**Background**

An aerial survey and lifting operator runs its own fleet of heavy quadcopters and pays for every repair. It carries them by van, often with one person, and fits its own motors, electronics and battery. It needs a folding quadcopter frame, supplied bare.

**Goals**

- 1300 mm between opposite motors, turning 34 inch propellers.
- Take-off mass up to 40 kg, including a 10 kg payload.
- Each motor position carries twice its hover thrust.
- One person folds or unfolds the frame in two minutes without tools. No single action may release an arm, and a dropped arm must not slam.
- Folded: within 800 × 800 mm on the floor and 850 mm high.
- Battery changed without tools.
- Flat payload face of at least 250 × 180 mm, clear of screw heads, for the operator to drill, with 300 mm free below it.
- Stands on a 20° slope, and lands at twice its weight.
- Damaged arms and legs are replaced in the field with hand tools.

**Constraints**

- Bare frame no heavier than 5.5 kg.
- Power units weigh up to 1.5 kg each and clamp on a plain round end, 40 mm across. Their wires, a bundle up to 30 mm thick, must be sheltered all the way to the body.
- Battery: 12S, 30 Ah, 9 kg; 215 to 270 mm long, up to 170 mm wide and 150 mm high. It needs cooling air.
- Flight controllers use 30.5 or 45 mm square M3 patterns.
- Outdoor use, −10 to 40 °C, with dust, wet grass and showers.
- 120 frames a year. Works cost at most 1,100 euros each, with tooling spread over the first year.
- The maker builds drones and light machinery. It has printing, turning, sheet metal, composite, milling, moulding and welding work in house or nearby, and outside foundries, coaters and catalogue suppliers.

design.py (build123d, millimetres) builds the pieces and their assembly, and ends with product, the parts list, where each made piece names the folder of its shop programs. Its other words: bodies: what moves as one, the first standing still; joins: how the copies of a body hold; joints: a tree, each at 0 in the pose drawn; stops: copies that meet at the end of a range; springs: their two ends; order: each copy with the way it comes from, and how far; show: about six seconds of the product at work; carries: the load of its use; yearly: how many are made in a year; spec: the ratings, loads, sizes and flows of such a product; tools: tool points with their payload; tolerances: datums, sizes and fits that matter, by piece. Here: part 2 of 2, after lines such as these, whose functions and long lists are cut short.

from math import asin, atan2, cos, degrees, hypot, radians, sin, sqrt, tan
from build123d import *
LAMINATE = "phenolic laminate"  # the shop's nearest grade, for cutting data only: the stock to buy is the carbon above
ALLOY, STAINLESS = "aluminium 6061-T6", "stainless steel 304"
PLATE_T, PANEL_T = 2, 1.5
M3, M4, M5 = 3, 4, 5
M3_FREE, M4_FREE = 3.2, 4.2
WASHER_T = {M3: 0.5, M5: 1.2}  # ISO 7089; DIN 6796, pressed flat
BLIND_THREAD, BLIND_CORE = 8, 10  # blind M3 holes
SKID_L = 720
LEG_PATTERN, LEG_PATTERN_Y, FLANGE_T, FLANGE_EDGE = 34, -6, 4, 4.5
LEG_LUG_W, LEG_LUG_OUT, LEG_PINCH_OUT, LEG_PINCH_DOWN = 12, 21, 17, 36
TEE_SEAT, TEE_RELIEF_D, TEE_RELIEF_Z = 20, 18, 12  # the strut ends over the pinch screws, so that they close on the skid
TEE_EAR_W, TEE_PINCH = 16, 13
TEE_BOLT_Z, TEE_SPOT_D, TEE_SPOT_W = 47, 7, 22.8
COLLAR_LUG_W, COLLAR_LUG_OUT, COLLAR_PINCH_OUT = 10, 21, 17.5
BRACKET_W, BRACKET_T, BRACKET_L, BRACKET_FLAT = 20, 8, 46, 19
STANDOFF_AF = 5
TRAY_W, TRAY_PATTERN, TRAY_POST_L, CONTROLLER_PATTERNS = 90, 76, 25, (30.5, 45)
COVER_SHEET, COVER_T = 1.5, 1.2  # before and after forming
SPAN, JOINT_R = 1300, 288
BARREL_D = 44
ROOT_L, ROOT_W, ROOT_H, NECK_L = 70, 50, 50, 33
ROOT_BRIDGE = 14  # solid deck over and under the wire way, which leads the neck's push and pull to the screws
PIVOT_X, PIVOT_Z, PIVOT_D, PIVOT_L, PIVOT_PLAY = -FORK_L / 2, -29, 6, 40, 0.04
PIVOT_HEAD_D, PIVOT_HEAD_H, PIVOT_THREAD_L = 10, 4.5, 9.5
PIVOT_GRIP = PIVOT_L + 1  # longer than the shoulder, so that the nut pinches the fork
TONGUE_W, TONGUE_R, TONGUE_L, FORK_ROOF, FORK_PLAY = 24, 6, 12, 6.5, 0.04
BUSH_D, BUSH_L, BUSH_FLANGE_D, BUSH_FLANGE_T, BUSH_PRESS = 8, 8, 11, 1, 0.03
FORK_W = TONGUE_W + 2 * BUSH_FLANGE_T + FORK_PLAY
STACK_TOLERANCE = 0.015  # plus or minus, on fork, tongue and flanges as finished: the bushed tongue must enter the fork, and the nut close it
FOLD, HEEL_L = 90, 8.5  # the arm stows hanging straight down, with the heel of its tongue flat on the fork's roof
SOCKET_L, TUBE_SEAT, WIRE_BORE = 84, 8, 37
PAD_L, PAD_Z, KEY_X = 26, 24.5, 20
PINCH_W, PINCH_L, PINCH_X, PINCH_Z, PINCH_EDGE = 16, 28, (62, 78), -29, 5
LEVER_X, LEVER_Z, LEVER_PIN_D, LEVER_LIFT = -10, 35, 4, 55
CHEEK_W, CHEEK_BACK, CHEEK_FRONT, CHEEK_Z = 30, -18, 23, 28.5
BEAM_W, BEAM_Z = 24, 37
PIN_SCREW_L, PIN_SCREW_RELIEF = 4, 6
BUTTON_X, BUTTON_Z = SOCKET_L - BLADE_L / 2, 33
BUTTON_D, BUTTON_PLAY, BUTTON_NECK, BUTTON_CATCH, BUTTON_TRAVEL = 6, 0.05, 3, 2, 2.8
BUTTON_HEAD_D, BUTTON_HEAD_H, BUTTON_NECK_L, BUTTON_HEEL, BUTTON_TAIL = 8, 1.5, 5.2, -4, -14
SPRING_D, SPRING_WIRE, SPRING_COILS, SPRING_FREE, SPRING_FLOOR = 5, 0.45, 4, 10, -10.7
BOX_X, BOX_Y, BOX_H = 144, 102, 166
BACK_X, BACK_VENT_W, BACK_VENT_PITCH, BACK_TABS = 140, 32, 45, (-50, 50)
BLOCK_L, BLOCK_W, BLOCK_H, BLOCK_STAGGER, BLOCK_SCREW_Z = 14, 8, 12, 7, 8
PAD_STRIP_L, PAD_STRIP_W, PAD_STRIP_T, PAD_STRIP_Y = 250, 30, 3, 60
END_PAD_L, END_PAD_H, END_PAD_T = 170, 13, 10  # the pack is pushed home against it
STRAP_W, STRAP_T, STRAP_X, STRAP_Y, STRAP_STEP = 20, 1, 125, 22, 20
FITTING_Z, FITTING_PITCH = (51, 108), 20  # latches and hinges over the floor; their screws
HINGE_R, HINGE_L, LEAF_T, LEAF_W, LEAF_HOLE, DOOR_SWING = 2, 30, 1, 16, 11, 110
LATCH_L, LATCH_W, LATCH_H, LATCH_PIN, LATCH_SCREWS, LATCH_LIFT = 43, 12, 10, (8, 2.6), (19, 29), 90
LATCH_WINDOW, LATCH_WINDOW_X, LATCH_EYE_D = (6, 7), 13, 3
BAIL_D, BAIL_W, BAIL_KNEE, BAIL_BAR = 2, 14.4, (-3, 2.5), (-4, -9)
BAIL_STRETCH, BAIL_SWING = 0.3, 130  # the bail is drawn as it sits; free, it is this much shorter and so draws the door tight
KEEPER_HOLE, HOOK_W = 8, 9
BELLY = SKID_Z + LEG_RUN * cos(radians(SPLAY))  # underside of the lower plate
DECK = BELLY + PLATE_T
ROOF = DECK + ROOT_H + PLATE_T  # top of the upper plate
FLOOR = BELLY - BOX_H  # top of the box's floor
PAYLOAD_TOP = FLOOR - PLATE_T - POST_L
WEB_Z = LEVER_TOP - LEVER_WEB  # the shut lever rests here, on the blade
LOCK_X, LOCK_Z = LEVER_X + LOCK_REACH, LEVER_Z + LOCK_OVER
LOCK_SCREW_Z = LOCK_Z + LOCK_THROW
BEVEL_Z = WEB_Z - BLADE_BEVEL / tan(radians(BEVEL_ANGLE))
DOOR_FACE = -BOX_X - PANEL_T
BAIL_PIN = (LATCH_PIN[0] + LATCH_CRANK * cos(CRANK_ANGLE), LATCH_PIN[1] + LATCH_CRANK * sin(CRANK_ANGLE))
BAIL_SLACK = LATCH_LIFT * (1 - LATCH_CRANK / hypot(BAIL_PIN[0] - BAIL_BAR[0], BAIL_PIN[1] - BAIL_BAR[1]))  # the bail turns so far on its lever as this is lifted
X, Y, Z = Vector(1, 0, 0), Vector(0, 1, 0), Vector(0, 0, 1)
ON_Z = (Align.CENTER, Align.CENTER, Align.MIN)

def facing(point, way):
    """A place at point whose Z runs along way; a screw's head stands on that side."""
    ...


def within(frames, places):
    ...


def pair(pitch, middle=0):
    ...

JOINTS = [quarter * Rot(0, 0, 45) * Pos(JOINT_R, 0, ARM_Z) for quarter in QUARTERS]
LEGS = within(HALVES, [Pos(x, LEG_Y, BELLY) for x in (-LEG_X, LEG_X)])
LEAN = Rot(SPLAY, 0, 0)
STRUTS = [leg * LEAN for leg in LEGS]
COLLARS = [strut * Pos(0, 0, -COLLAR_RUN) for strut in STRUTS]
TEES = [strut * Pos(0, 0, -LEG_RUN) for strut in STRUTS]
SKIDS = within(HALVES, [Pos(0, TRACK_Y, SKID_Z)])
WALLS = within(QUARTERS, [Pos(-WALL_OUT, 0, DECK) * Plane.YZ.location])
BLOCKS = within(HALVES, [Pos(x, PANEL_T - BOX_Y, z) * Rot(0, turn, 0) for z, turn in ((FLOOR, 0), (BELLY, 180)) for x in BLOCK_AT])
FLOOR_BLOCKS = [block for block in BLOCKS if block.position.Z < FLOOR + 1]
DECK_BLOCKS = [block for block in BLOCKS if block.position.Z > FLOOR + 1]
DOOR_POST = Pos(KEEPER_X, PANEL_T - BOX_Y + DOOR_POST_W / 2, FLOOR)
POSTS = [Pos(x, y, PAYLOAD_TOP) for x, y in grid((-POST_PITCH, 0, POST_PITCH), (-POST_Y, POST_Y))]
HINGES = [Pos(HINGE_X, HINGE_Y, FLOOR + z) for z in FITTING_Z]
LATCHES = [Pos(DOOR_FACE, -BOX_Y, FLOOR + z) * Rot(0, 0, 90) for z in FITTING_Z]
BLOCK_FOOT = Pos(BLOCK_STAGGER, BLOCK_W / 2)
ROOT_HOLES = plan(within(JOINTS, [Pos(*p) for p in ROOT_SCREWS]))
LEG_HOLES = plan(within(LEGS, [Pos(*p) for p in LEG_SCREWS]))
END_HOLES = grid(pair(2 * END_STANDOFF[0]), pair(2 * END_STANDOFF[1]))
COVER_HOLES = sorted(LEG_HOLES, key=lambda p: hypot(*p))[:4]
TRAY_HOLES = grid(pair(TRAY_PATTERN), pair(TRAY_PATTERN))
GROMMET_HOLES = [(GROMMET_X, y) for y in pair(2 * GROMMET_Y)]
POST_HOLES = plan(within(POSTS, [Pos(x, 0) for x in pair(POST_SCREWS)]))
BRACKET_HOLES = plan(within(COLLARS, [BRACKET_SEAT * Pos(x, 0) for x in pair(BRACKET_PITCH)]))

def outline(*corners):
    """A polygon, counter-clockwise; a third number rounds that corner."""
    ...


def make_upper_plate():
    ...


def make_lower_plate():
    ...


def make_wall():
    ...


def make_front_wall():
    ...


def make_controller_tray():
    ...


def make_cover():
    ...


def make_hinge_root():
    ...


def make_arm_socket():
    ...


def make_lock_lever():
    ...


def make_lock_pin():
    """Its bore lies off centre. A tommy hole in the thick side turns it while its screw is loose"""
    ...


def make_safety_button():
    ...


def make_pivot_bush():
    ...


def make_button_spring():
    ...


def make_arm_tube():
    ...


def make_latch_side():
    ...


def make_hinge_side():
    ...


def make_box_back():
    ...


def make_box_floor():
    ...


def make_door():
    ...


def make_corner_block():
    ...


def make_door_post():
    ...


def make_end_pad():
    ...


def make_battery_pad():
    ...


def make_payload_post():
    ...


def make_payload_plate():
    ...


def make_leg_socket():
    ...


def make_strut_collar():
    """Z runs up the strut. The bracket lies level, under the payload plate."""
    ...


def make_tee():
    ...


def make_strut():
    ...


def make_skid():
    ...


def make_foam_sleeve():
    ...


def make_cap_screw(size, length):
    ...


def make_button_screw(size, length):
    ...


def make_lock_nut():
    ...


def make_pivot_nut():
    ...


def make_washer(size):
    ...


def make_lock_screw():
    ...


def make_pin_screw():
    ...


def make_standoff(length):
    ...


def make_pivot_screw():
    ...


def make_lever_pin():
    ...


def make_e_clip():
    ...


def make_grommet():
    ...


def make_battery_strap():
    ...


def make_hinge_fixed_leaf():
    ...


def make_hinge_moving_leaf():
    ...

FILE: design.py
def make_latch_base():
    """A strip with two tapped bosses, a pin for the lever, and a tail on which the shut lever rests."""
    inside, rest, tail = LATCH_W - 2 * LEAF_T - 0.2, LATCH_H - LEAF_T, LATCH_SCREWS[-1] + 5
    with BuildPart() as part:
        extrude(outline((0, 0), (tail, 0), (tail, rest), (tail - LEAF_T, rest), (tail - LEAF_T, LEAF_T), (0, LEAF_T)), amount=inside / 2, both=True)
        with Locations((*LATCH_PIN, 0)):
            Cylinder(2.2, inside)
            Cylinder(0.97, LATCH_W)
        with Locations([facing((x, 0, 0), Y) for x in LATCH_SCREWS]):
            Cylinder(2.6, 4, align=ON_Z)
            Hole(M3 / 2, LATCH_H)
    return part.part


def make_latch_lever():
    """A channel. Lifted upright, the front of its back meets the base."""
    (pin_x, pin_y), rest = LATCH_PIN, LATCH_H - LEAF_T
    front = pin_x - pin_y + LEAF_T
    with BuildPart() as part:
        extrude(outline((pin_x - 2.2, pin_y - 2.2, 2.2), (14, pin_y - 2.2, 5), (34, rest - 2.5), (LATCH_L, rest - 0.5), (LATCH_L, LATCH_H), (front, LATCH_H), (front, rest)), amount=LATCH_W / 2, both=True)
        Box(3 * LATCH_L, 2 * rest, LATCH_W - 2 * LEAF_T, mode=Mode.SUBTRACT)
        with BuildSketch(Plane.XZ):
            add(outline((0, -LATCH_W / 2), (LATCH_L, -LATCH_W / 2, 4), (LATCH_L, LATCH_W / 2, 4), (0, LATCH_W / 2)))
            with Locations((LATCH_WINDOW_X, 0)):
                RectangleRounded(*LATCH_WINDOW, 1, mode=Mode.SUBTRACT)
            with Locations((LATCH_SCREWS[-1], 0)):
                Circle(LATCH_EYE_D / 2, mode=Mode.SUBTRACT)
        extrude(amount=-2 * LATCH_H, mode=Mode.INTERSECT)
        with Locations((*LATCH_PIN, 0)):
            Hole(1)
        with Locations((*BAIL_PIN, 0)):
            Hole(BAIL_D / 2 + 0.05)
    return part.part


def make_latch_bail():
    """A loop of spring wire, bent round the box's corner."""
    leg = (BAIL_PIN, BAIL_KNEE, BAIL_BAR)
    corners = [(*BAIL_PIN, 0), *((*p, BAIL_W / 2) for p in leg), (*BAIL_BAR, 0)]
    with BuildPart() as part:
        with BuildLine() as wire:
            FilletPolyline(*corners, radius=0.6 * BAIL_D)
        with BuildSketch(Plane(origin=corners[0])):
            Circle(BAIL_D / 2)
        sweep(path=wire.wire())
        mirror(about=Plane.XY)
    return part.part


def make_latch_keeper():
    """The bail pulls into the corner of the hook."""
    seat_x, seat_y = (middle + BAIL_D / 2 for middle in BAIL_BAR)
    with BuildPart() as part:
        with BuildSketch(Plane.YZ):
            with Locations((-KEEPER_HOLE, 0)):
                RectangleRounded(10, FITTING_PITCH + 7, 3)
                with GridLocations(0, FITTING_PITCH, 1, 2):
                    Circle(M3_FREE / 2, mode=Mode.SUBTRACT)
        extrude(amount=-LEAF_T)
        hook = outline((-LEAF_T, seat_y - 4.5), (-LEAF_T, seat_y + 3), (seat_x - 3, seat_y + 1.5, 1), (seat_x - 3, seat_y), (seat_x, seat_y, BAIL_D / 2), (seat_x, seat_y - 2.5, 1))
        extrude(hook, amount=HOOK_W / 2, both=True)
    return part.part


# ---- Where the copies stand
def screws(points, z, way):
    return [facing((x, y, z), way) for x, y in points]


ROOT_TOP_SCREWS = screws(ROOT_HOLES, ROOF, Z)
ROOT_UNDER_SCREWS = screws(ROOT_HOLES, BELLY, -Z)
UPPER_SCREWS = screws([p for p in LEG_HOLES if p not in COVER_HOLES] + END_HOLES, ROOF, Z)
BLOCK_SIDE_SCREW = facing((0, -PANEL_T, BLOCK_SCREW_Z), -Y)
BLOCK_FOOT_SCREW = BLOCK_FOOT * facing((0, 0, -PLATE_T), -Z)
HINGE_SIDE_HOLES = within(HINGES, [facing((LEAF_HOLE, LEAF_T - HINGE_R + PANEL_T, z), Y) for z in pair(FITTING_PITCH)])
HINGE_DOOR_HOLES = within(HINGES, [facing((HINGE_R - LEAF_T - PANEL_T, -LEAF_HOLE, z), -X) for z in pair(FITTING_PITCH)])
KEEPER_HOLES = within(LATCHES, [facing((-LEAF_T, -KEEPER_HOLE, z), -X) for z in pair(FITTING_PITCH)])
DOOR_POST_SCREWS = [DOOR_POST * facing((0, 0, BOX_H + PLATE_T), Z), DOOR_POST * facing((0, 0, -PLATE_T), -Z)]
LEAF_NUT = facing((0, 0, -LEAF_T - PANEL_T), -Z)
BUTTON = facing((BUTTON_X, 0, BUTTON_Z), Y)
ALONG_X = Plane.YZ.location

if __name__ == "__main__":
    wall, standoff, tray_post, block, post, pad = make_wall(), make_standoff(ROOT_H), make_standoff(TRAY_POST_L), make_corner_block(), make_payload_post(), make_battery_pad()
    root, socket, lever, button, spring, bush, arm = make_hinge_root(), make_arm_socket(), make_lock_lever(), make_safety_button(), make_button_spring(), make_pivot_bush(), make_arm_tube()
    leg_socket, strut, collar, tee, skid, sleeve = make_leg_socket(), make_strut(), make_strut_collar(), make_tee(), make_skid(), make_foam_sleeve()
    m3 = {length: make_cap_screw(M3, length) for length in (8, 10, 12, 16, 20, 28)}
    m4 = {length: make_cap_screw(M4, length) for length in (8, 16)}
    low_m3 = {length: make_button_screw(M3, length) for length in (6, 8, 30)}
    key_screw, lock_screw, pin_screw, pivot_screw, clip = make_button_screw(M4, 6), make_lock_screw(), make_pin_screw(), make_pivot_screw(), make_e_clip()
    m3_nut, m5_nut, lever_pin, lock_pin = make_lock_nut(), make_pivot_nut(), make_lever_pin(), make_lock_pin()
    fixed_leaf, moving_leaf = make_hinge_fixed_leaf(), make_hinge_moving_leaf()
    latch_base, latch_lever, bail, keeper = make_latch_base(), make_latch_lever(), make_latch_bail(), make_latch_keeper()
    m3_washer, m5_washer, grommet, strap = make_washer(M3), make_washer(M5), make_grommet(), make_battery_strap()
    assembly = Compound(children=[
        Pos(0, 0, BELLY) * make_lower_plate(),  # Lower plate-1
        Pos(0, 0, ROOF - PLATE_T) * make_upper_plate(),  # Upper plate-1
        WALLS[0] * make_front_wall(),  # Front wall-1
        *[place * wall for place in WALLS[1:]],  # Wall
        *[Pos(x, y, DECK) * standoff for x, y in LEG_HOLES + END_HOLES],  # Standoff
        *[place * m3[8] for place in UPPER_SCREWS + screws(END_HOLES, BELLY, -Z)],  # Standoff screw
        Pos(0, 0, ROOF) * make_cover(),  # Cover-1
        *[place * m3_washer for place in screws(COVER_HOLES, ROOF + COVER_T, Z)],  # Cover washer
        *[place * m3[10] for place in screws(COVER_HOLES, ROOF + COVER_T + WASHER_T[M3], Z)],  # Cover screw
        Pos(0, 0, DECK + TRAY_POST_L) * make_controller_tray(),  # Controller tray-1
        *[Pos(x, y, DECK) * tray_post for x, y in TRAY_HOLES],  # Tray post
        *[place * low_m3[8] for place in screws(TRAY_HOLES, BELLY, -Z) + screws(TRAY_HOLES, DECK + TRAY_POST_L + PANEL_T, Z)],  # Tray screw
        *[Pos(x, y, BELLY) * grommet for x, y in GROMMET_HOLES],  # Grommet
        *[joint * root for joint in JOINTS],  # Hinge root
        *[place * m4[8] for place in ROOT_UNDER_SCREWS + ROOT_TOP_SCREWS],  # Root screw
        *[joint * socket for joint in JOINTS],  # Arm socket
        *[place * bush for place in within(JOINTS, [facing((PIVOT_X, y, PIVOT_Z), y * Y) for y in pair(TONGUE_W)])],  # Pivot bush
        *[joint * facing((PIVOT_X, PIVOT_GRIP - BARREL_D / 2, PIVOT_Z), Y) * pivot_screw for joint in JOINTS],  # Pivot screw
        *[joint * facing((PIVOT_X, -BARREL_D / 2, PIVOT_Z), -Y) * m5_washer for joint in JOINTS],  # Pivot washer
        *[joint * facing((PIVOT_X, -BARREL_D / 2 - WASHER_T[M5], PIVOT_Z), -Y) * m5_nut for joint in JOINTS],  # Pivot nut
        *[joint * Pos(TUBE_SEAT, 0, 0) * ALONG_X * arm for joint in JOINTS],  # Arm tube
        *[place * m4[16] for place in within(JOINTS, [facing((x, PINCH_W / 2, PINCH_Z), Y) for x in PINCH_X])],  # Arm pinch screw
        *[joint * Pos(KEY_X, 0, PAD_Z) * key_screw for joint in JOINTS],  # Key screw
        *[joint * lever for joint in JOINTS],  # Lock lever
        *[joint * facing((LEVER_X, -CHEEK_W / 2, LEVER_Z), Y) * lever_pin for joint in JOINTS],  # Lever pin
        *[joint * facing((LEVER_X - LEVER_PIN_D / 2 - PIN_SCREW_L, 0, LEVER_Z), -X) * pin_screw for joint in JOINTS],  # Pin screw
        *[joint * Plane((LOCK_X, 0, LOCK_Z), Z, Y).location * lock_pin for joint in JOINTS],  # Lock pin
        *[joint * facing((LOCK_X, CHEEK_W / 2, LOCK_SCREW_Z), Y) * lock_screw for joint in JOINTS],  # Lock screw
        *[joint * BUTTON * button for joint in JOINTS],  # Safety button
        *[joint * BUTTON * Pos(0, 0, SPRING_FLOOR) * spring for joint in JOINTS],  # Button spring
        *[joint * Plane((BUTTON_X, -BEAM_W / 2, BUTTON_Z), -Z, -Y).location * clip for joint in JOINTS],  # Button clip
        Pos(0, PANEL_T - BOX_Y, FLOOR) * Plane.XZ.location * make_latch_side(),  # Latch side-1
        Pos(0, BOX_Y, FLOOR) * Plane.XZ.location * make_hinge_side(),  # Hinge side-1
        Pos(BACK_X, 0, FLOOR) * ALONG_X * make_box_back(),  # Box back-1
        Pos(0, 0, FLOOR - PLATE_T) * make_box_floor(),  # Box floor-1
        *[place * block for place in BLOCKS],  # Corner block
        *[place * BLOCK_SIDE_SCREW * low_m3[8] for place in BLOCKS],  # Side screw
        *[place * BLOCK_FOOT_SCREW * low_m3[8] for place in DECK_BLOCKS + FLOOR_BLOCKS],  # Block screw
        DOOR_POST * make_door_post(),  # Door post-1
        *[place * low_m3[8] for place in DOOR_POST_SCREWS],  # Door post screw
        *[Pos(0, y, FLOOR) * pad for y in pair(2 * PAD_STRIP_Y)],  # Battery pad
        Pos(BACK_X - END_PAD_T, 0, FLOOR + END_PAD_H / 2) * ALONG_X * make_end_pad(),  # End pad-1
        *[Pos(0, y, FLOOR) * strap for y in pair(2 * STRAP_Y)],  # Battery strap
        Pos(DOOR_FACE, 0, FLOOR) * ALONG_X * make_door(),  # Door-1
        *[place * fixed_leaf for place in HINGES],  # Fixed leaf
        *[place * moving_leaf for place in HINGES],  # Moving leaf
        *[place * latch_base for place in LATCHES],  # Latch base
        *[place * latch_lever for place in LATCHES],  # Latch lever
        *[place * bail for place in LATCHES],  # Latch bail
        *[place * keeper for place in LATCHES],  # Latch keeper
        *[place * low_m3[6] for place in within(LATCHES, [facing((x, -PANEL_T, 0), -Y) for x in LATCH_SCREWS])],  # Latch screw
        *[place * low_m3[8] for place in HINGE_DOOR_HOLES + HINGE_SIDE_HOLES],  # Hinge screw
        *[place * low_m3[8] for place in KEEPER_HOLES],  # Keeper screw
        *[place * LEAF_NUT * m3_nut for place in HINGE_DOOR_HOLES + HINGE_SIDE_HOLES],  # Fitting nut
        *[place * post for place in POSTS],  # Payload post
        Pos(0, 0, PAYLOAD_TOP - PLATE_T) * make_payload_plate(),  # Payload plate-1
        *[place * m3[8] for place in screws(POST_HOLES, FLOOR, Z) + screws(POST_HOLES, PAYLOAD_TOP - PLATE_T, -Z)],  # Post screw
        *[place * leg_socket for place in LEGS],  # Leg socket
        *[place * m3[12] for place in screws(LEG_HOLES, BELLY - FLANGE_T, -Z)],  # Leg screw
        *[place * facing((LEG_LUG_W / 2, LEG_PINCH_OUT, -LEG_PINCH_DOWN), X) * m3[12] for place in STRUTS],  # Leg pinch screw
        *[place * Pos(0, 0, TEE_SEAT) * strut for place in TEES],  # Strut
        *[place * collar for place in COLLARS],  # Strut collar
        *[place * facing((COLLAR_LUG_W / 2, COLLAR_PINCH_OUT, 0), X) * m3[20] for place in COLLARS],  # Collar screw
        *[place * facing((-COLLAR_LUG_W / 2, COLLAR_PINCH_OUT, 0), -X) * m3_nut for place in COLLARS],  # Collar nut
        *[place * m3[16] for place in screws(BRACKET_HOLES, PAYLOAD_TOP - PLATE_T - BRACKET_T, -Z)],  # Bracket screw
        *[place * m3_nut for place in screws(BRACKET_HOLES, PAYLOAD_TOP, Z)],  # Bracket nut
        *[place * tee for place in TEES],  # Tee
        *[place * m3[16] for place in within(TEES, [facing((x, TEE_EAR_W / 2, TEE_PINCH), Y) for x in pair(2 * TEE_PINCH)])],  # Tee pinch screw
        *[place * facing((0, TEE_SPOT_W / 2, TEE_BOLT_Z), Y) * m3[28] for place in TEES],  # Tee bolt
        *[place * facing((0, -TEE_SPOT_W / 2, TEE_BOLT_Z), -Y) * m3_nut for place in TEES],  # Tee nut
        *[place * facing((0, TEE_SPOT_W / 2, 0), Y) * low_m3[30] for place in TEES],  # Skid bolt
        *[place * facing((0, -TEE_SPOT_W / 2, 0), -Y) * m3_nut for place in TEES],  # Skid nut
        *[place * LEAN * Pos(-SKID_L / 2, 0, 0) * ALONG_X * skid for place in SKIDS],  # Skid
        *[place * sleeve for place in within(SKIDS, [facing((x, 0, 0), -x * X) for x in pair(SKID_L)])],  # Foam sleeve
    ])


# ---- The product
def named(piece, first, last=None):
    return [f"{piece}-{n}" for n in range(first, (last or first) + 1)]


def point(frame, x=0, y=0, z=0):
    return list((frame * Pos(x, y, z)).position)


def way(frame, direction):
    return list((frame * Pos(direction)).position - frame.position)


def put(copies, direction=Z, travel=30):
    return {"put": copies, "from": list(direction), "travel": travel}


def all_arms(joint_name, value):
    return {f"{joint_name} {n}": value for n in (1, 2, 3, 4)}


def both(joint_name, value):
    return {f"{joint_name} {n}": value for n in (1, 2)}


def made(name, material, finish):
    return name, {"folder": name.lower().replace(" ", "_"), "material": material, "finish": finish}


CARBON, ANODISED, STEEL, BLACK = "#191c1e plastic", "#121216 anodised", "stainless steel", "blackened steel"
HINGE_UNIT = "black stainless stop hinge 30 mm, opens 110 degrees"
LATCH_UNIT = f"stainless over-centre corner draw latch 43 mm, spring wire bail stretched {BAIL_STRETCH} mm when shut, holds 140 N"
PLATES = ("Lower plate", "Upper plate", "Front wall", "Wall", "Controller tray", "Latch side", "Hinge side", "Box back", "Box floor", "Door", "Payload plate")
TUBES = ("Arm tube", "Strut", "Skid")
FITTINGS = ("Hinge root", "Arm socket", "Lock lever", "Corner block", "Door post", "Payload post", "Leg socket", "Strut collar", "Tee")
PIECES = dict([
    *(made(name, LAMINATE, CARBON) for name in PLATES + TUBES),
    *(made(name, ALLOY, ANODISED) for name in FITTINGS),
    made("Cover", "ABS", "#141418 plastic"),
    made("Pivot bush", "phosphor bronze", "bronze"),
    made("Lock pin", "stainless steel 303", STEEL),
    made("Safety button", "stainless steel 303", BLACK),
    made("Button spring", STAINLESS, STEEL),
    made("Foam sleeve", "foam", "#15181d rubber"),
    made("Battery pad", "foam", "black rubber"),
    made("End pad", "foam", "black rubber")])
# Screws that have no lock nut go in with medium threadlocker, and dowels and bushes with retaining compound; neither is drawn
PIECES |= {name: {"bought": size, "finish": BLACK, "material": STAINLESS} for name, size in {
    "Standoff screw": "ISO4762 M3x8", "Cover screw": "ISO4762 M3x10", "Cover washer": "ISO7089 M3", "Tray screw": "ISO7380 M3x8",
    "Root screw": "ISO4762 M4x8", "Arm pinch screw": "ISO4762 M4x16", "Key screw": "ISO7380 M4x6",
    "Side screw": "ISO7380 M3x8", "Block screw": "ISO7380 M3x8", "Hinge screw": "ISO7380 M3x8", "Post screw": "ISO4762 M3x8",
    "Leg screw": "ISO4762 M3x12", "Leg pinch screw": "ISO4762 M3x12", "Collar screw": "ISO4762 M3x20", "Collar nut": "ISO10511 M3",
    "Bracket screw": "ISO4762 M3x16", "Bracket nut": "ISO10511 M3", "Tee nut": "ISO10511 M3",
    "Skid bolt": "ISO7380 M3x30", "Skid nut": "ISO10511 M3", "Lock screw": "ISO10642 M4x30", "Door post screw": "ISO7380 M3x8", "Keeper screw": "ISO7380 M3x8"}.items()}
PIECES |= {name: {"bought": size, "finish": STEEL, "material": STAINLESS} for name, size in {
    "Pivot washer": "conical spring washer DIN 6796 5.3 x 11 x 1.2", "Pivot nut": "ISO4032 M5", "Lever pin": "ISO2338 4x30", "Pin screw": "ISO4026 M3x4", "Button clip": "DIN6799 2.3",
    "Latch screw": "ISO7380 M3x6", "Fitting nut": "ISO10511 M3", "Tee pinch screw": "ISO4762 M3x16", "Tee bolt": "ISO4762 M3x28"}.items()}
PIECES |= {name: {"bought": unit, "finish": finish, "material": STAINLESS} for name, unit, finish in (
    ("Fixed leaf", HINGE_UNIT, BLACK), ("Moving leaf", HINGE_UNIT, BLACK),
    ("Latch base", LATCH_UNIT, STEEL), ("Latch lever", LATCH_UNIT, STEEL), ("Latch bail", LATCH_UNIT, STEEL), ("Latch keeper", "stainless corner keeper for that latch", STEEL))}
PIECES |= {name: {"bought": f"aluminium hex standoff M3 x {length}, {STANDOFF_AF} across flats, tapped at both ends", "finish": ANODISED, "material": ALLOY,
                  "threads": [{"male": False, "d": M3, "pitch": 0.5, "from": [0, 0, end], "to": [0, 0, abs(end - BLIND_THREAD)]} for end in (0, length)]}
           for name, length in (("Standoff", ROOT_H), ("Tray post", TRAY_POST_L))}
PIECES["Pivot screw"] = {"bought": "socket shoulder screw 6 x 40, M5, class 12.9, zinc flake", "finish": "zinc steel", "material": "alloy steel 42CrMo4",
                         "threads": [{"male": True, "d": M5, "pitch": 0.8, "from": [0, 0, -PIVOT_L], "to": [0, 0, -PIVOT_L - PIVOT_THREAD_L]}]}
PIECES["Latch base"]["threads"] = [{"male": False, "d": M3, "pitch": 0.5, "from": [x, 0, 0], "to": [x, 4, 0]} for x in LATCH_SCREWS]
PIECES["Latch bail"]["material"] = "stainless spring steel 301"
PIECES["Grommet"] = {"bought": "rubber grommet for a 20 mm hole", "finish": "black rubber", "material": "rubber EPDM"}
PIECES["Battery strap"] = {"bought": "hook-and-loop battery strap, 20 x 900 webbing", "finish": "black fabric", "material": "fabric", "grams": 11}

bodies, joints, stops, joins, springs, order = {"frame": ["Lower plate-1"]}, [], [], [], [], []

# Each arm: press the button, lift the lever, and lower the arm by hand onto its heel. The pivot nut is set on its spring washer until the
# fork grips the bushes with 6 N m, 16 N at the tube's end: this brakes an arm that is let go with a 1.5 kg motor, and keeps it stowed.
# The rising arm lifts the lever aside. Pushed shut, the lever draws the faces together, goes past dead centre, and its button clicks in.
# Thrust bears on the faces, never on the lock. The round button may turn as it slides
for n, joint in enumerate(JOINTS, 1):
    root_n, socket_n, tube_n, lever_n, button_n = (f"{piece}-{n}" for piece in ("Hinge root", "Arm socket", "Arm tube", "Lock lever", "Safety button"))
    bushes, pinch = named("Pivot bush", 2 * n - 1, 2 * n), named("Arm pinch screw", 2 * n - 1, 2 * n)
    out, back, left, right = (way(joint, direction) for direction in (X, -X, Y, -Y))
    bodies |= {f"arm {n}": [socket_n, tube_n, *bushes, *pinch, f"Key screw-{n}"], f"lever {n}": [lever_n, f"Lock pin-{n}", f"Lock screw-{n}", f"Button spring-{n}"], f"button {n}": [button_n, f"Button clip-{n}"]}
    joints += [
        {"name": f"lift {n}", "type": "hinge", "on": "frame", "moves": f"lever {n}", "at": point(joint, LEVER_X, 0, LEVER_Z), "axis": right, "range": [0, LEVER_LIFT],
         "after": {f"press {n}": BUTTON_TRAVEL}, "holds_by": [button_n, socket_n]},
        {"name": f"press {n}", "type": "slide", "on": f"lever {n}", "moves": f"button {n}", "at": point(joint * BUTTON), "axis": right, "range": [0, BUTTON_TRAVEL]},
        {"name": f"fold {n}", "type": "hinge", "on": "frame", "moves": f"arm {n}", "at": point(joint, PIVOT_X, 0, PIVOT_Z), "axis": left, "range": [0, FOLD],
         "after": {f"lift {n}": LEVER_LIFT}, "holds_by": [bushes[0], root_n]}]
    stops += [{"joint": f"{name} {n}", "at": at, "between": between} for name, at, between in (
        ("fold", 0, [socket_n, root_n]), ("fold", FOLD, [socket_n, root_n]), ("lift", 0, [lever_n, socket_n]), ("lift", LEVER_LIFT, [lever_n, root_n]),
        ("press", 0, [f"Button clip-{n}", lever_n]), ("press", BUTTON_TRAVEL, [button_n, lever_n]))]
    joins += [[tube_n, socket_n, "clamp"], [f"Lever pin-{n}", root_n, "press"],
              [f"Button clip-{n}", button_n, "snap"], *([bush_n, socket_n, "press"] for bush_n in bushes)]
    springs.append({"copy": f"Button spring-{n}", "from": [f"lever {n}", point(joint * BUTTON, z=SPRING_FLOOR)], "to": [f"button {n}", point(joint * BUTTON, z=BUTTON_HEEL)]})
    order += [
        {"group": f"boom {n}", "steps": [put([socket_n]), put(bushes[:1], right, 15), put(bushes[1:], left, 15), put([tube_n], out, 90), put([f"Key screw-{n}"]), put(pinch, left)]},
        {"group": f"lock {n}", "steps": [put([lever_n]), put([f"Lock pin-{n}"], -Z), put([f"Lock screw-{n}"], left, 40)]},
        {"group": f"arm unit {n}", "steps": [
            put([root_n]), put([f"@boom {n}"], out), put([f"Pivot screw-{n}"], left, 60), put([f"Pivot washer-{n}"], right), put([f"Pivot nut-{n}"], right),
            put([f"@lock {n}"]), put([f"Lever pin-{n}"], left, 40), put([f"Button spring-{n}"], left), put([button_n], left, 40), put([f"Button clip-{n}"], Z, 15), put([f"Pin screw-{n}"], back)]}]

# The door swings out once both latches are lifted and their bails swung off the keepers. A push on the door pulls each lever further shut.
bodies["door"] = ["Door-1", *named("Moving leaf", 1, 2), *named("Latch base", 1, 2), *named("Latch screw", 1, 4), *named("Hinge screw", 1, 4), *named("Fitting nut", 1, 4)]
joints.append({"name": "door", "type": "hinge", "on": "frame", "moves": "door", "at": point(HINGES[0]), "axis": list(-Z), "range": [0, DOOR_SWING],
               "after": both("latch", LATCH_LIFT) | both("bail", BAIL_SWING), "holds_by": ["Latch bail-1", "Latch keeper-1"]})
stops += [{"joint": "door", "at": 0, "between": ["Door-1", "Latch side-1"]}, {"joint": "door", "at": DOOR_SWING, "between": ["Moving leaf-1", "Fixed leaf-1"]}]
for n, latch in enumerate(LATCHES, 1):
    unit = [f"Latch lever-{n}", f"Latch base-{n}"]
    bodies |= {f"latch {n}": unit[:1], f"bail {n}": [f"Latch bail-{n}"]}
    joints += [{"name": f"latch {n}", "type": "hinge", "on": "door", "moves": f"latch {n}", "at": point(latch, *LATCH_PIN), "axis": list(Z), "range": [0, LATCH_LIFT],
                "after": {f"bail {n}": BAIL_SLACK}, "holds_by": unit},
               {"name": f"bail {n}", "type": "hinge", "on": f"latch {n}", "moves": f"bail {n}", "at": point(latch, *BAIL_PIN), "axis": list(-Z), "slack": True}]
    stops += [{"joint": f"latch {n}", "at": at, "between": unit} for at in (0, LATCH_LIFT)]

for n in (1, 2):
    joins += [[f"Battery pad-{n}", "Box floor-1", "glue"], [f"Battery strap-{n}", "Box floor-1", "tie"], [f"Grommet-{n}", "Lower plate-1", "snap"]]
joins.append(["End pad-1", "Box back-1", "glue"])
# Each wall is held square against its two roots and bonded into the lower plate, so that it stands while the upper plate goes on or comes off
joins += [[wall_n, "Lower plate-1", "glue"] for wall_n in ("Front wall-1", *named("Wall", 1, 3))]
for n in (1, 2, 3, 4):
    skid_n = f"Skid-{(n + 1) // 2}"
    joins += [[f"Strut-{n}", f"{fitting}-{n}", "clamp"] for fitting in ("Leg socket", "Strut collar", "Tee")] + [[skid_n, f"Tee-{n}", "clamp"], [f"Foam sleeve-{n}", skid_n, "press"]]

order += [
    {"group": "near side", "steps": [put(["Latch side-1"]), put(named("Corner block", 1, 8), Y), put(named("Side screw", 1, 8), -Y),
                                     put(["Door post-1"], Y), put(named("Latch keeper", 1, 2), -Y), put(named("Keeper screw", 1, 4), -Y)]},
    {"group": "far side", "steps": [put(["Hinge side-1"]), put(named("Corner block", 9, 16), -Y), put(named("Side screw", 9, 16), Y),
                                    *(put([f"Fixed leaf-{n}", f"Moving leaf-{n}"], -X) for n in (1, 2)), put(named("Hinge screw", 5, 8), Y), put(named("Fitting nut", 5, 8), -Y),
                                    put(["Door-1"], -X), put(named("Hinge screw", 1, 4), -X), put(named("Fitting nut", 1, 4), X)]},
    {"group": "floor", "steps": [put(["Box floor-1"]), put(named("Payload post", 1, 6), -Z), put(named("Post screw", 1, 12)), put(named("Battery pad", 1, 2)),
                                 {"put": named("Battery strap", 1, 2), "in_place": "threaded"}]},
    put(["Lower plate-1"]), put(named("Grommet", 1, 2)), put(named("Standoff", 1, 20)), put(named("Standoff screw", 17, 20), -Z),
    put(named("Leg socket", 1, 4), -Z), put(named("Leg screw", 1, 16), -Z),
    put(named("Tray post", 1, 4)), put(named("Tray screw", 1, 4), -Z), put(["Controller tray-1"]), put(named("Tray screw", 5, 8)),
    *(put([f"@arm unit {n}"], Z, 60) for n in (1, 2, 3, 4)), put(named("Root screw", 1, 24), -Z),
    put(["@far side"], -Z), put(["@near side"], -Z), put([*named("Block screw", 1, 8), "Door post screw-1"]),
    *({"put": [f"Latch base-{n}", f"Latch lever-{n}", f"Latch bail-{n}"], "path": [[0, -4, 0], [-30, 0, 0]]} for n in (1, 2)), put(named("Latch screw", 1, 4), X),
    put(["Box back-1"], -Z), put(["End pad-1"], -X), put(["@floor"], -Z), put([*named("Block screw", 9, 16), "Door post screw-2"], -Z),
    put(["Front wall-1", *named("Wall", 1, 3)], Z, 60), put(["Upper plate-1"]), put(named("Root screw", 25, 48)), put(named("Standoff screw", 1, 16)),
    put(["Cover-1"]), put(named("Cover washer", 1, 4)), put(named("Cover screw", 1, 4)), put(["Payload plate-1"], -Z), put(named("Post screw", 13, 24), -Z)]

for side, frame in enumerate(STRUTS[::2]):
    legs, ears = (2 * side + 1, 2 * side + 2), (4 * side + 1, 4 * side + 4)
    down, outward, inward, ahead, astern = (way(frame, direction) for direction in (-Z, Y, -Y, X, -X))
    order += [
        put(named("Strut", *legs), down, 50), put(named("Strut collar", *legs), down, 360), put(named("Bracket screw", *ears), -Z), put(named("Bracket nut", *ears), Z, 10),
        put(named("Leg pinch screw", *legs), ahead, 20), put(named("Collar screw", *legs), ahead), put(named("Collar nut", *legs), astern, 15),
        {"group": f"skid {side + 1}", "steps": [put([f"Skid-{side + 1}"]), put(named("Tee", legs[0]), astern, 300), put(named("Tee", legs[1]), ahead, 300),
                                                put(named("Foam sleeve", legs[0]), astern, 200), put(named("Foam sleeve", legs[1]), ahead, 200)]},
        put([f"@skid {side + 1}"], down, 60), put(named("Tee bolt", *legs), outward, 40), put(named("Tee nut", *legs), inward, 15),
        put(named("Skid bolt", *legs), outward, 40), put(named("Skid nut", *legs), inward, 15), put(named("Tee pinch screw", *ears), outward)]

# As the lever shuts, the button meets the blade's bevel, and is fully aside at its foot.
BEVEL_MET, BEVEL_PASSED = (round(degrees(asin((z + BUTTON_D / 2 - BUTTON_Z) / (BUTTON_X - LEVER_X))), 1) for z in (WEB_Z - 1, BEVEL_Z))

# The four sizes that share the fork's play. Fork and tongue each have both flanks finished in one set-up, and masked for the coat.
# A joint that measures tight takes bushes with 0.98 mm flanges.
FLANK_Z, FLANGE_R = PIVOT_Z - TONGUE_R + 1, (BUSH_D + BUSH_FLANGE_D) / 4
TOLERANCES = {
    "Hinge root": {"datums": [[-NECK_L - ROOT_BRIDGE / 2, 0, ROOT_H / 2], [PIVOT_X, -FORK_W / 2, FLANK_Z], [PIVOT_X + PIVOT_D / 2, -PIVOT_L / 2, PIVOT_Z]],
                   "features": [{"at": [PIVOT_X, FORK_W / 2, FLANK_Z], "place": STACK_TOLERANCE}]},
    "Arm socket": {"datums": [[0, 0, LEVER_Z], [PIVOT_X, -TONGUE_W / 2, FLANK_Z], [PIVOT_X + BUSH_D / 2, 0, PIVOT_Z]],
                   "features": [{"at": [PIVOT_X, TONGUE_W / 2, FLANK_Z], "place": STACK_TOLERANCE}]},
    "Pivot bush": {"datums": [[FLANGE_R, 0, 0], [PIVOT_D / 2, 0, -BUSH_L / 2]],
                   "features": [{"at": [FLANGE_R, 0, BUSH_FLANGE_T], "place": STACK_TOLERANCE}]}}

product = {
    "name": "1300 mm umbrella-folding carbon quadcopter frame",
    "yearly": 120,
    "pieces": PIECES,
    "bodies": bodies,
    "joins": joins,
    "joints": joints,
    "stops": stops,
    "springs": springs,
    "tolerances": TOLERANCES,
    "order": order,
    "show": [
        {"move": all_arms("press", BUTTON_TRAVEL), "seconds": 0.3},
        {"move": all_arms("lift", LEVER_LIFT), "seconds": 0.5},
        {"move": all_arms("fold", FOLD) | all_arms("press", 0), "seconds": 1.3},
        {"move": all_arms("fold", 0), "seconds": 1.3},
        {"move": all_arms("lift", BEVEL_MET), "seconds": 0.4},
        {"move": all_arms("lift", BEVEL_PASSED) | all_arms("press", BUTTON_CATCH), "seconds": 0.15},
        {"move": all_arms("lift", 0), "seconds": 0.1},
        {"move": all_arms("press", 0), "seconds": 0.1},
        {"move": both("latch", LATCH_LIFT) | both("bail", BAIL_SLACK), "seconds": 0.3},
        {"move": both("bail", BAIL_SWING), "seconds": 0.2},
        {"move": {"door": DOOR_SWING}, "seconds": 0.7},
        {"move": {"door": 0}, "seconds": 0.7},
        {"move": both("bail", BAIL_SLACK), "seconds": 0.2},
        {"move": both("latch", 0) | both("bail", 0), "seconds": 0.3}],
    "tools": [{"on": "Payload plate-1", "at": [0, 0, PAYLOAD_TOP - PLATE_T], "payload_kg": 10}],
    "carries": [{"on": ["Payload plate-1"], "newtons": 100}, {"on": ["Box floor-1"], "newtons": 90}],  # payload; 12S 30 Ah battery
    "spec": {"grams": 4200,
             "loads": [{"on": f"Arm tube-{n}", "newtons": 196, "way": list(Z), "at": point(joint, SPAN / 2 - JOINT_R)} for n, joint in enumerate(JOINTS, 1)]},  # twice the hover thrust at 40 kg
}
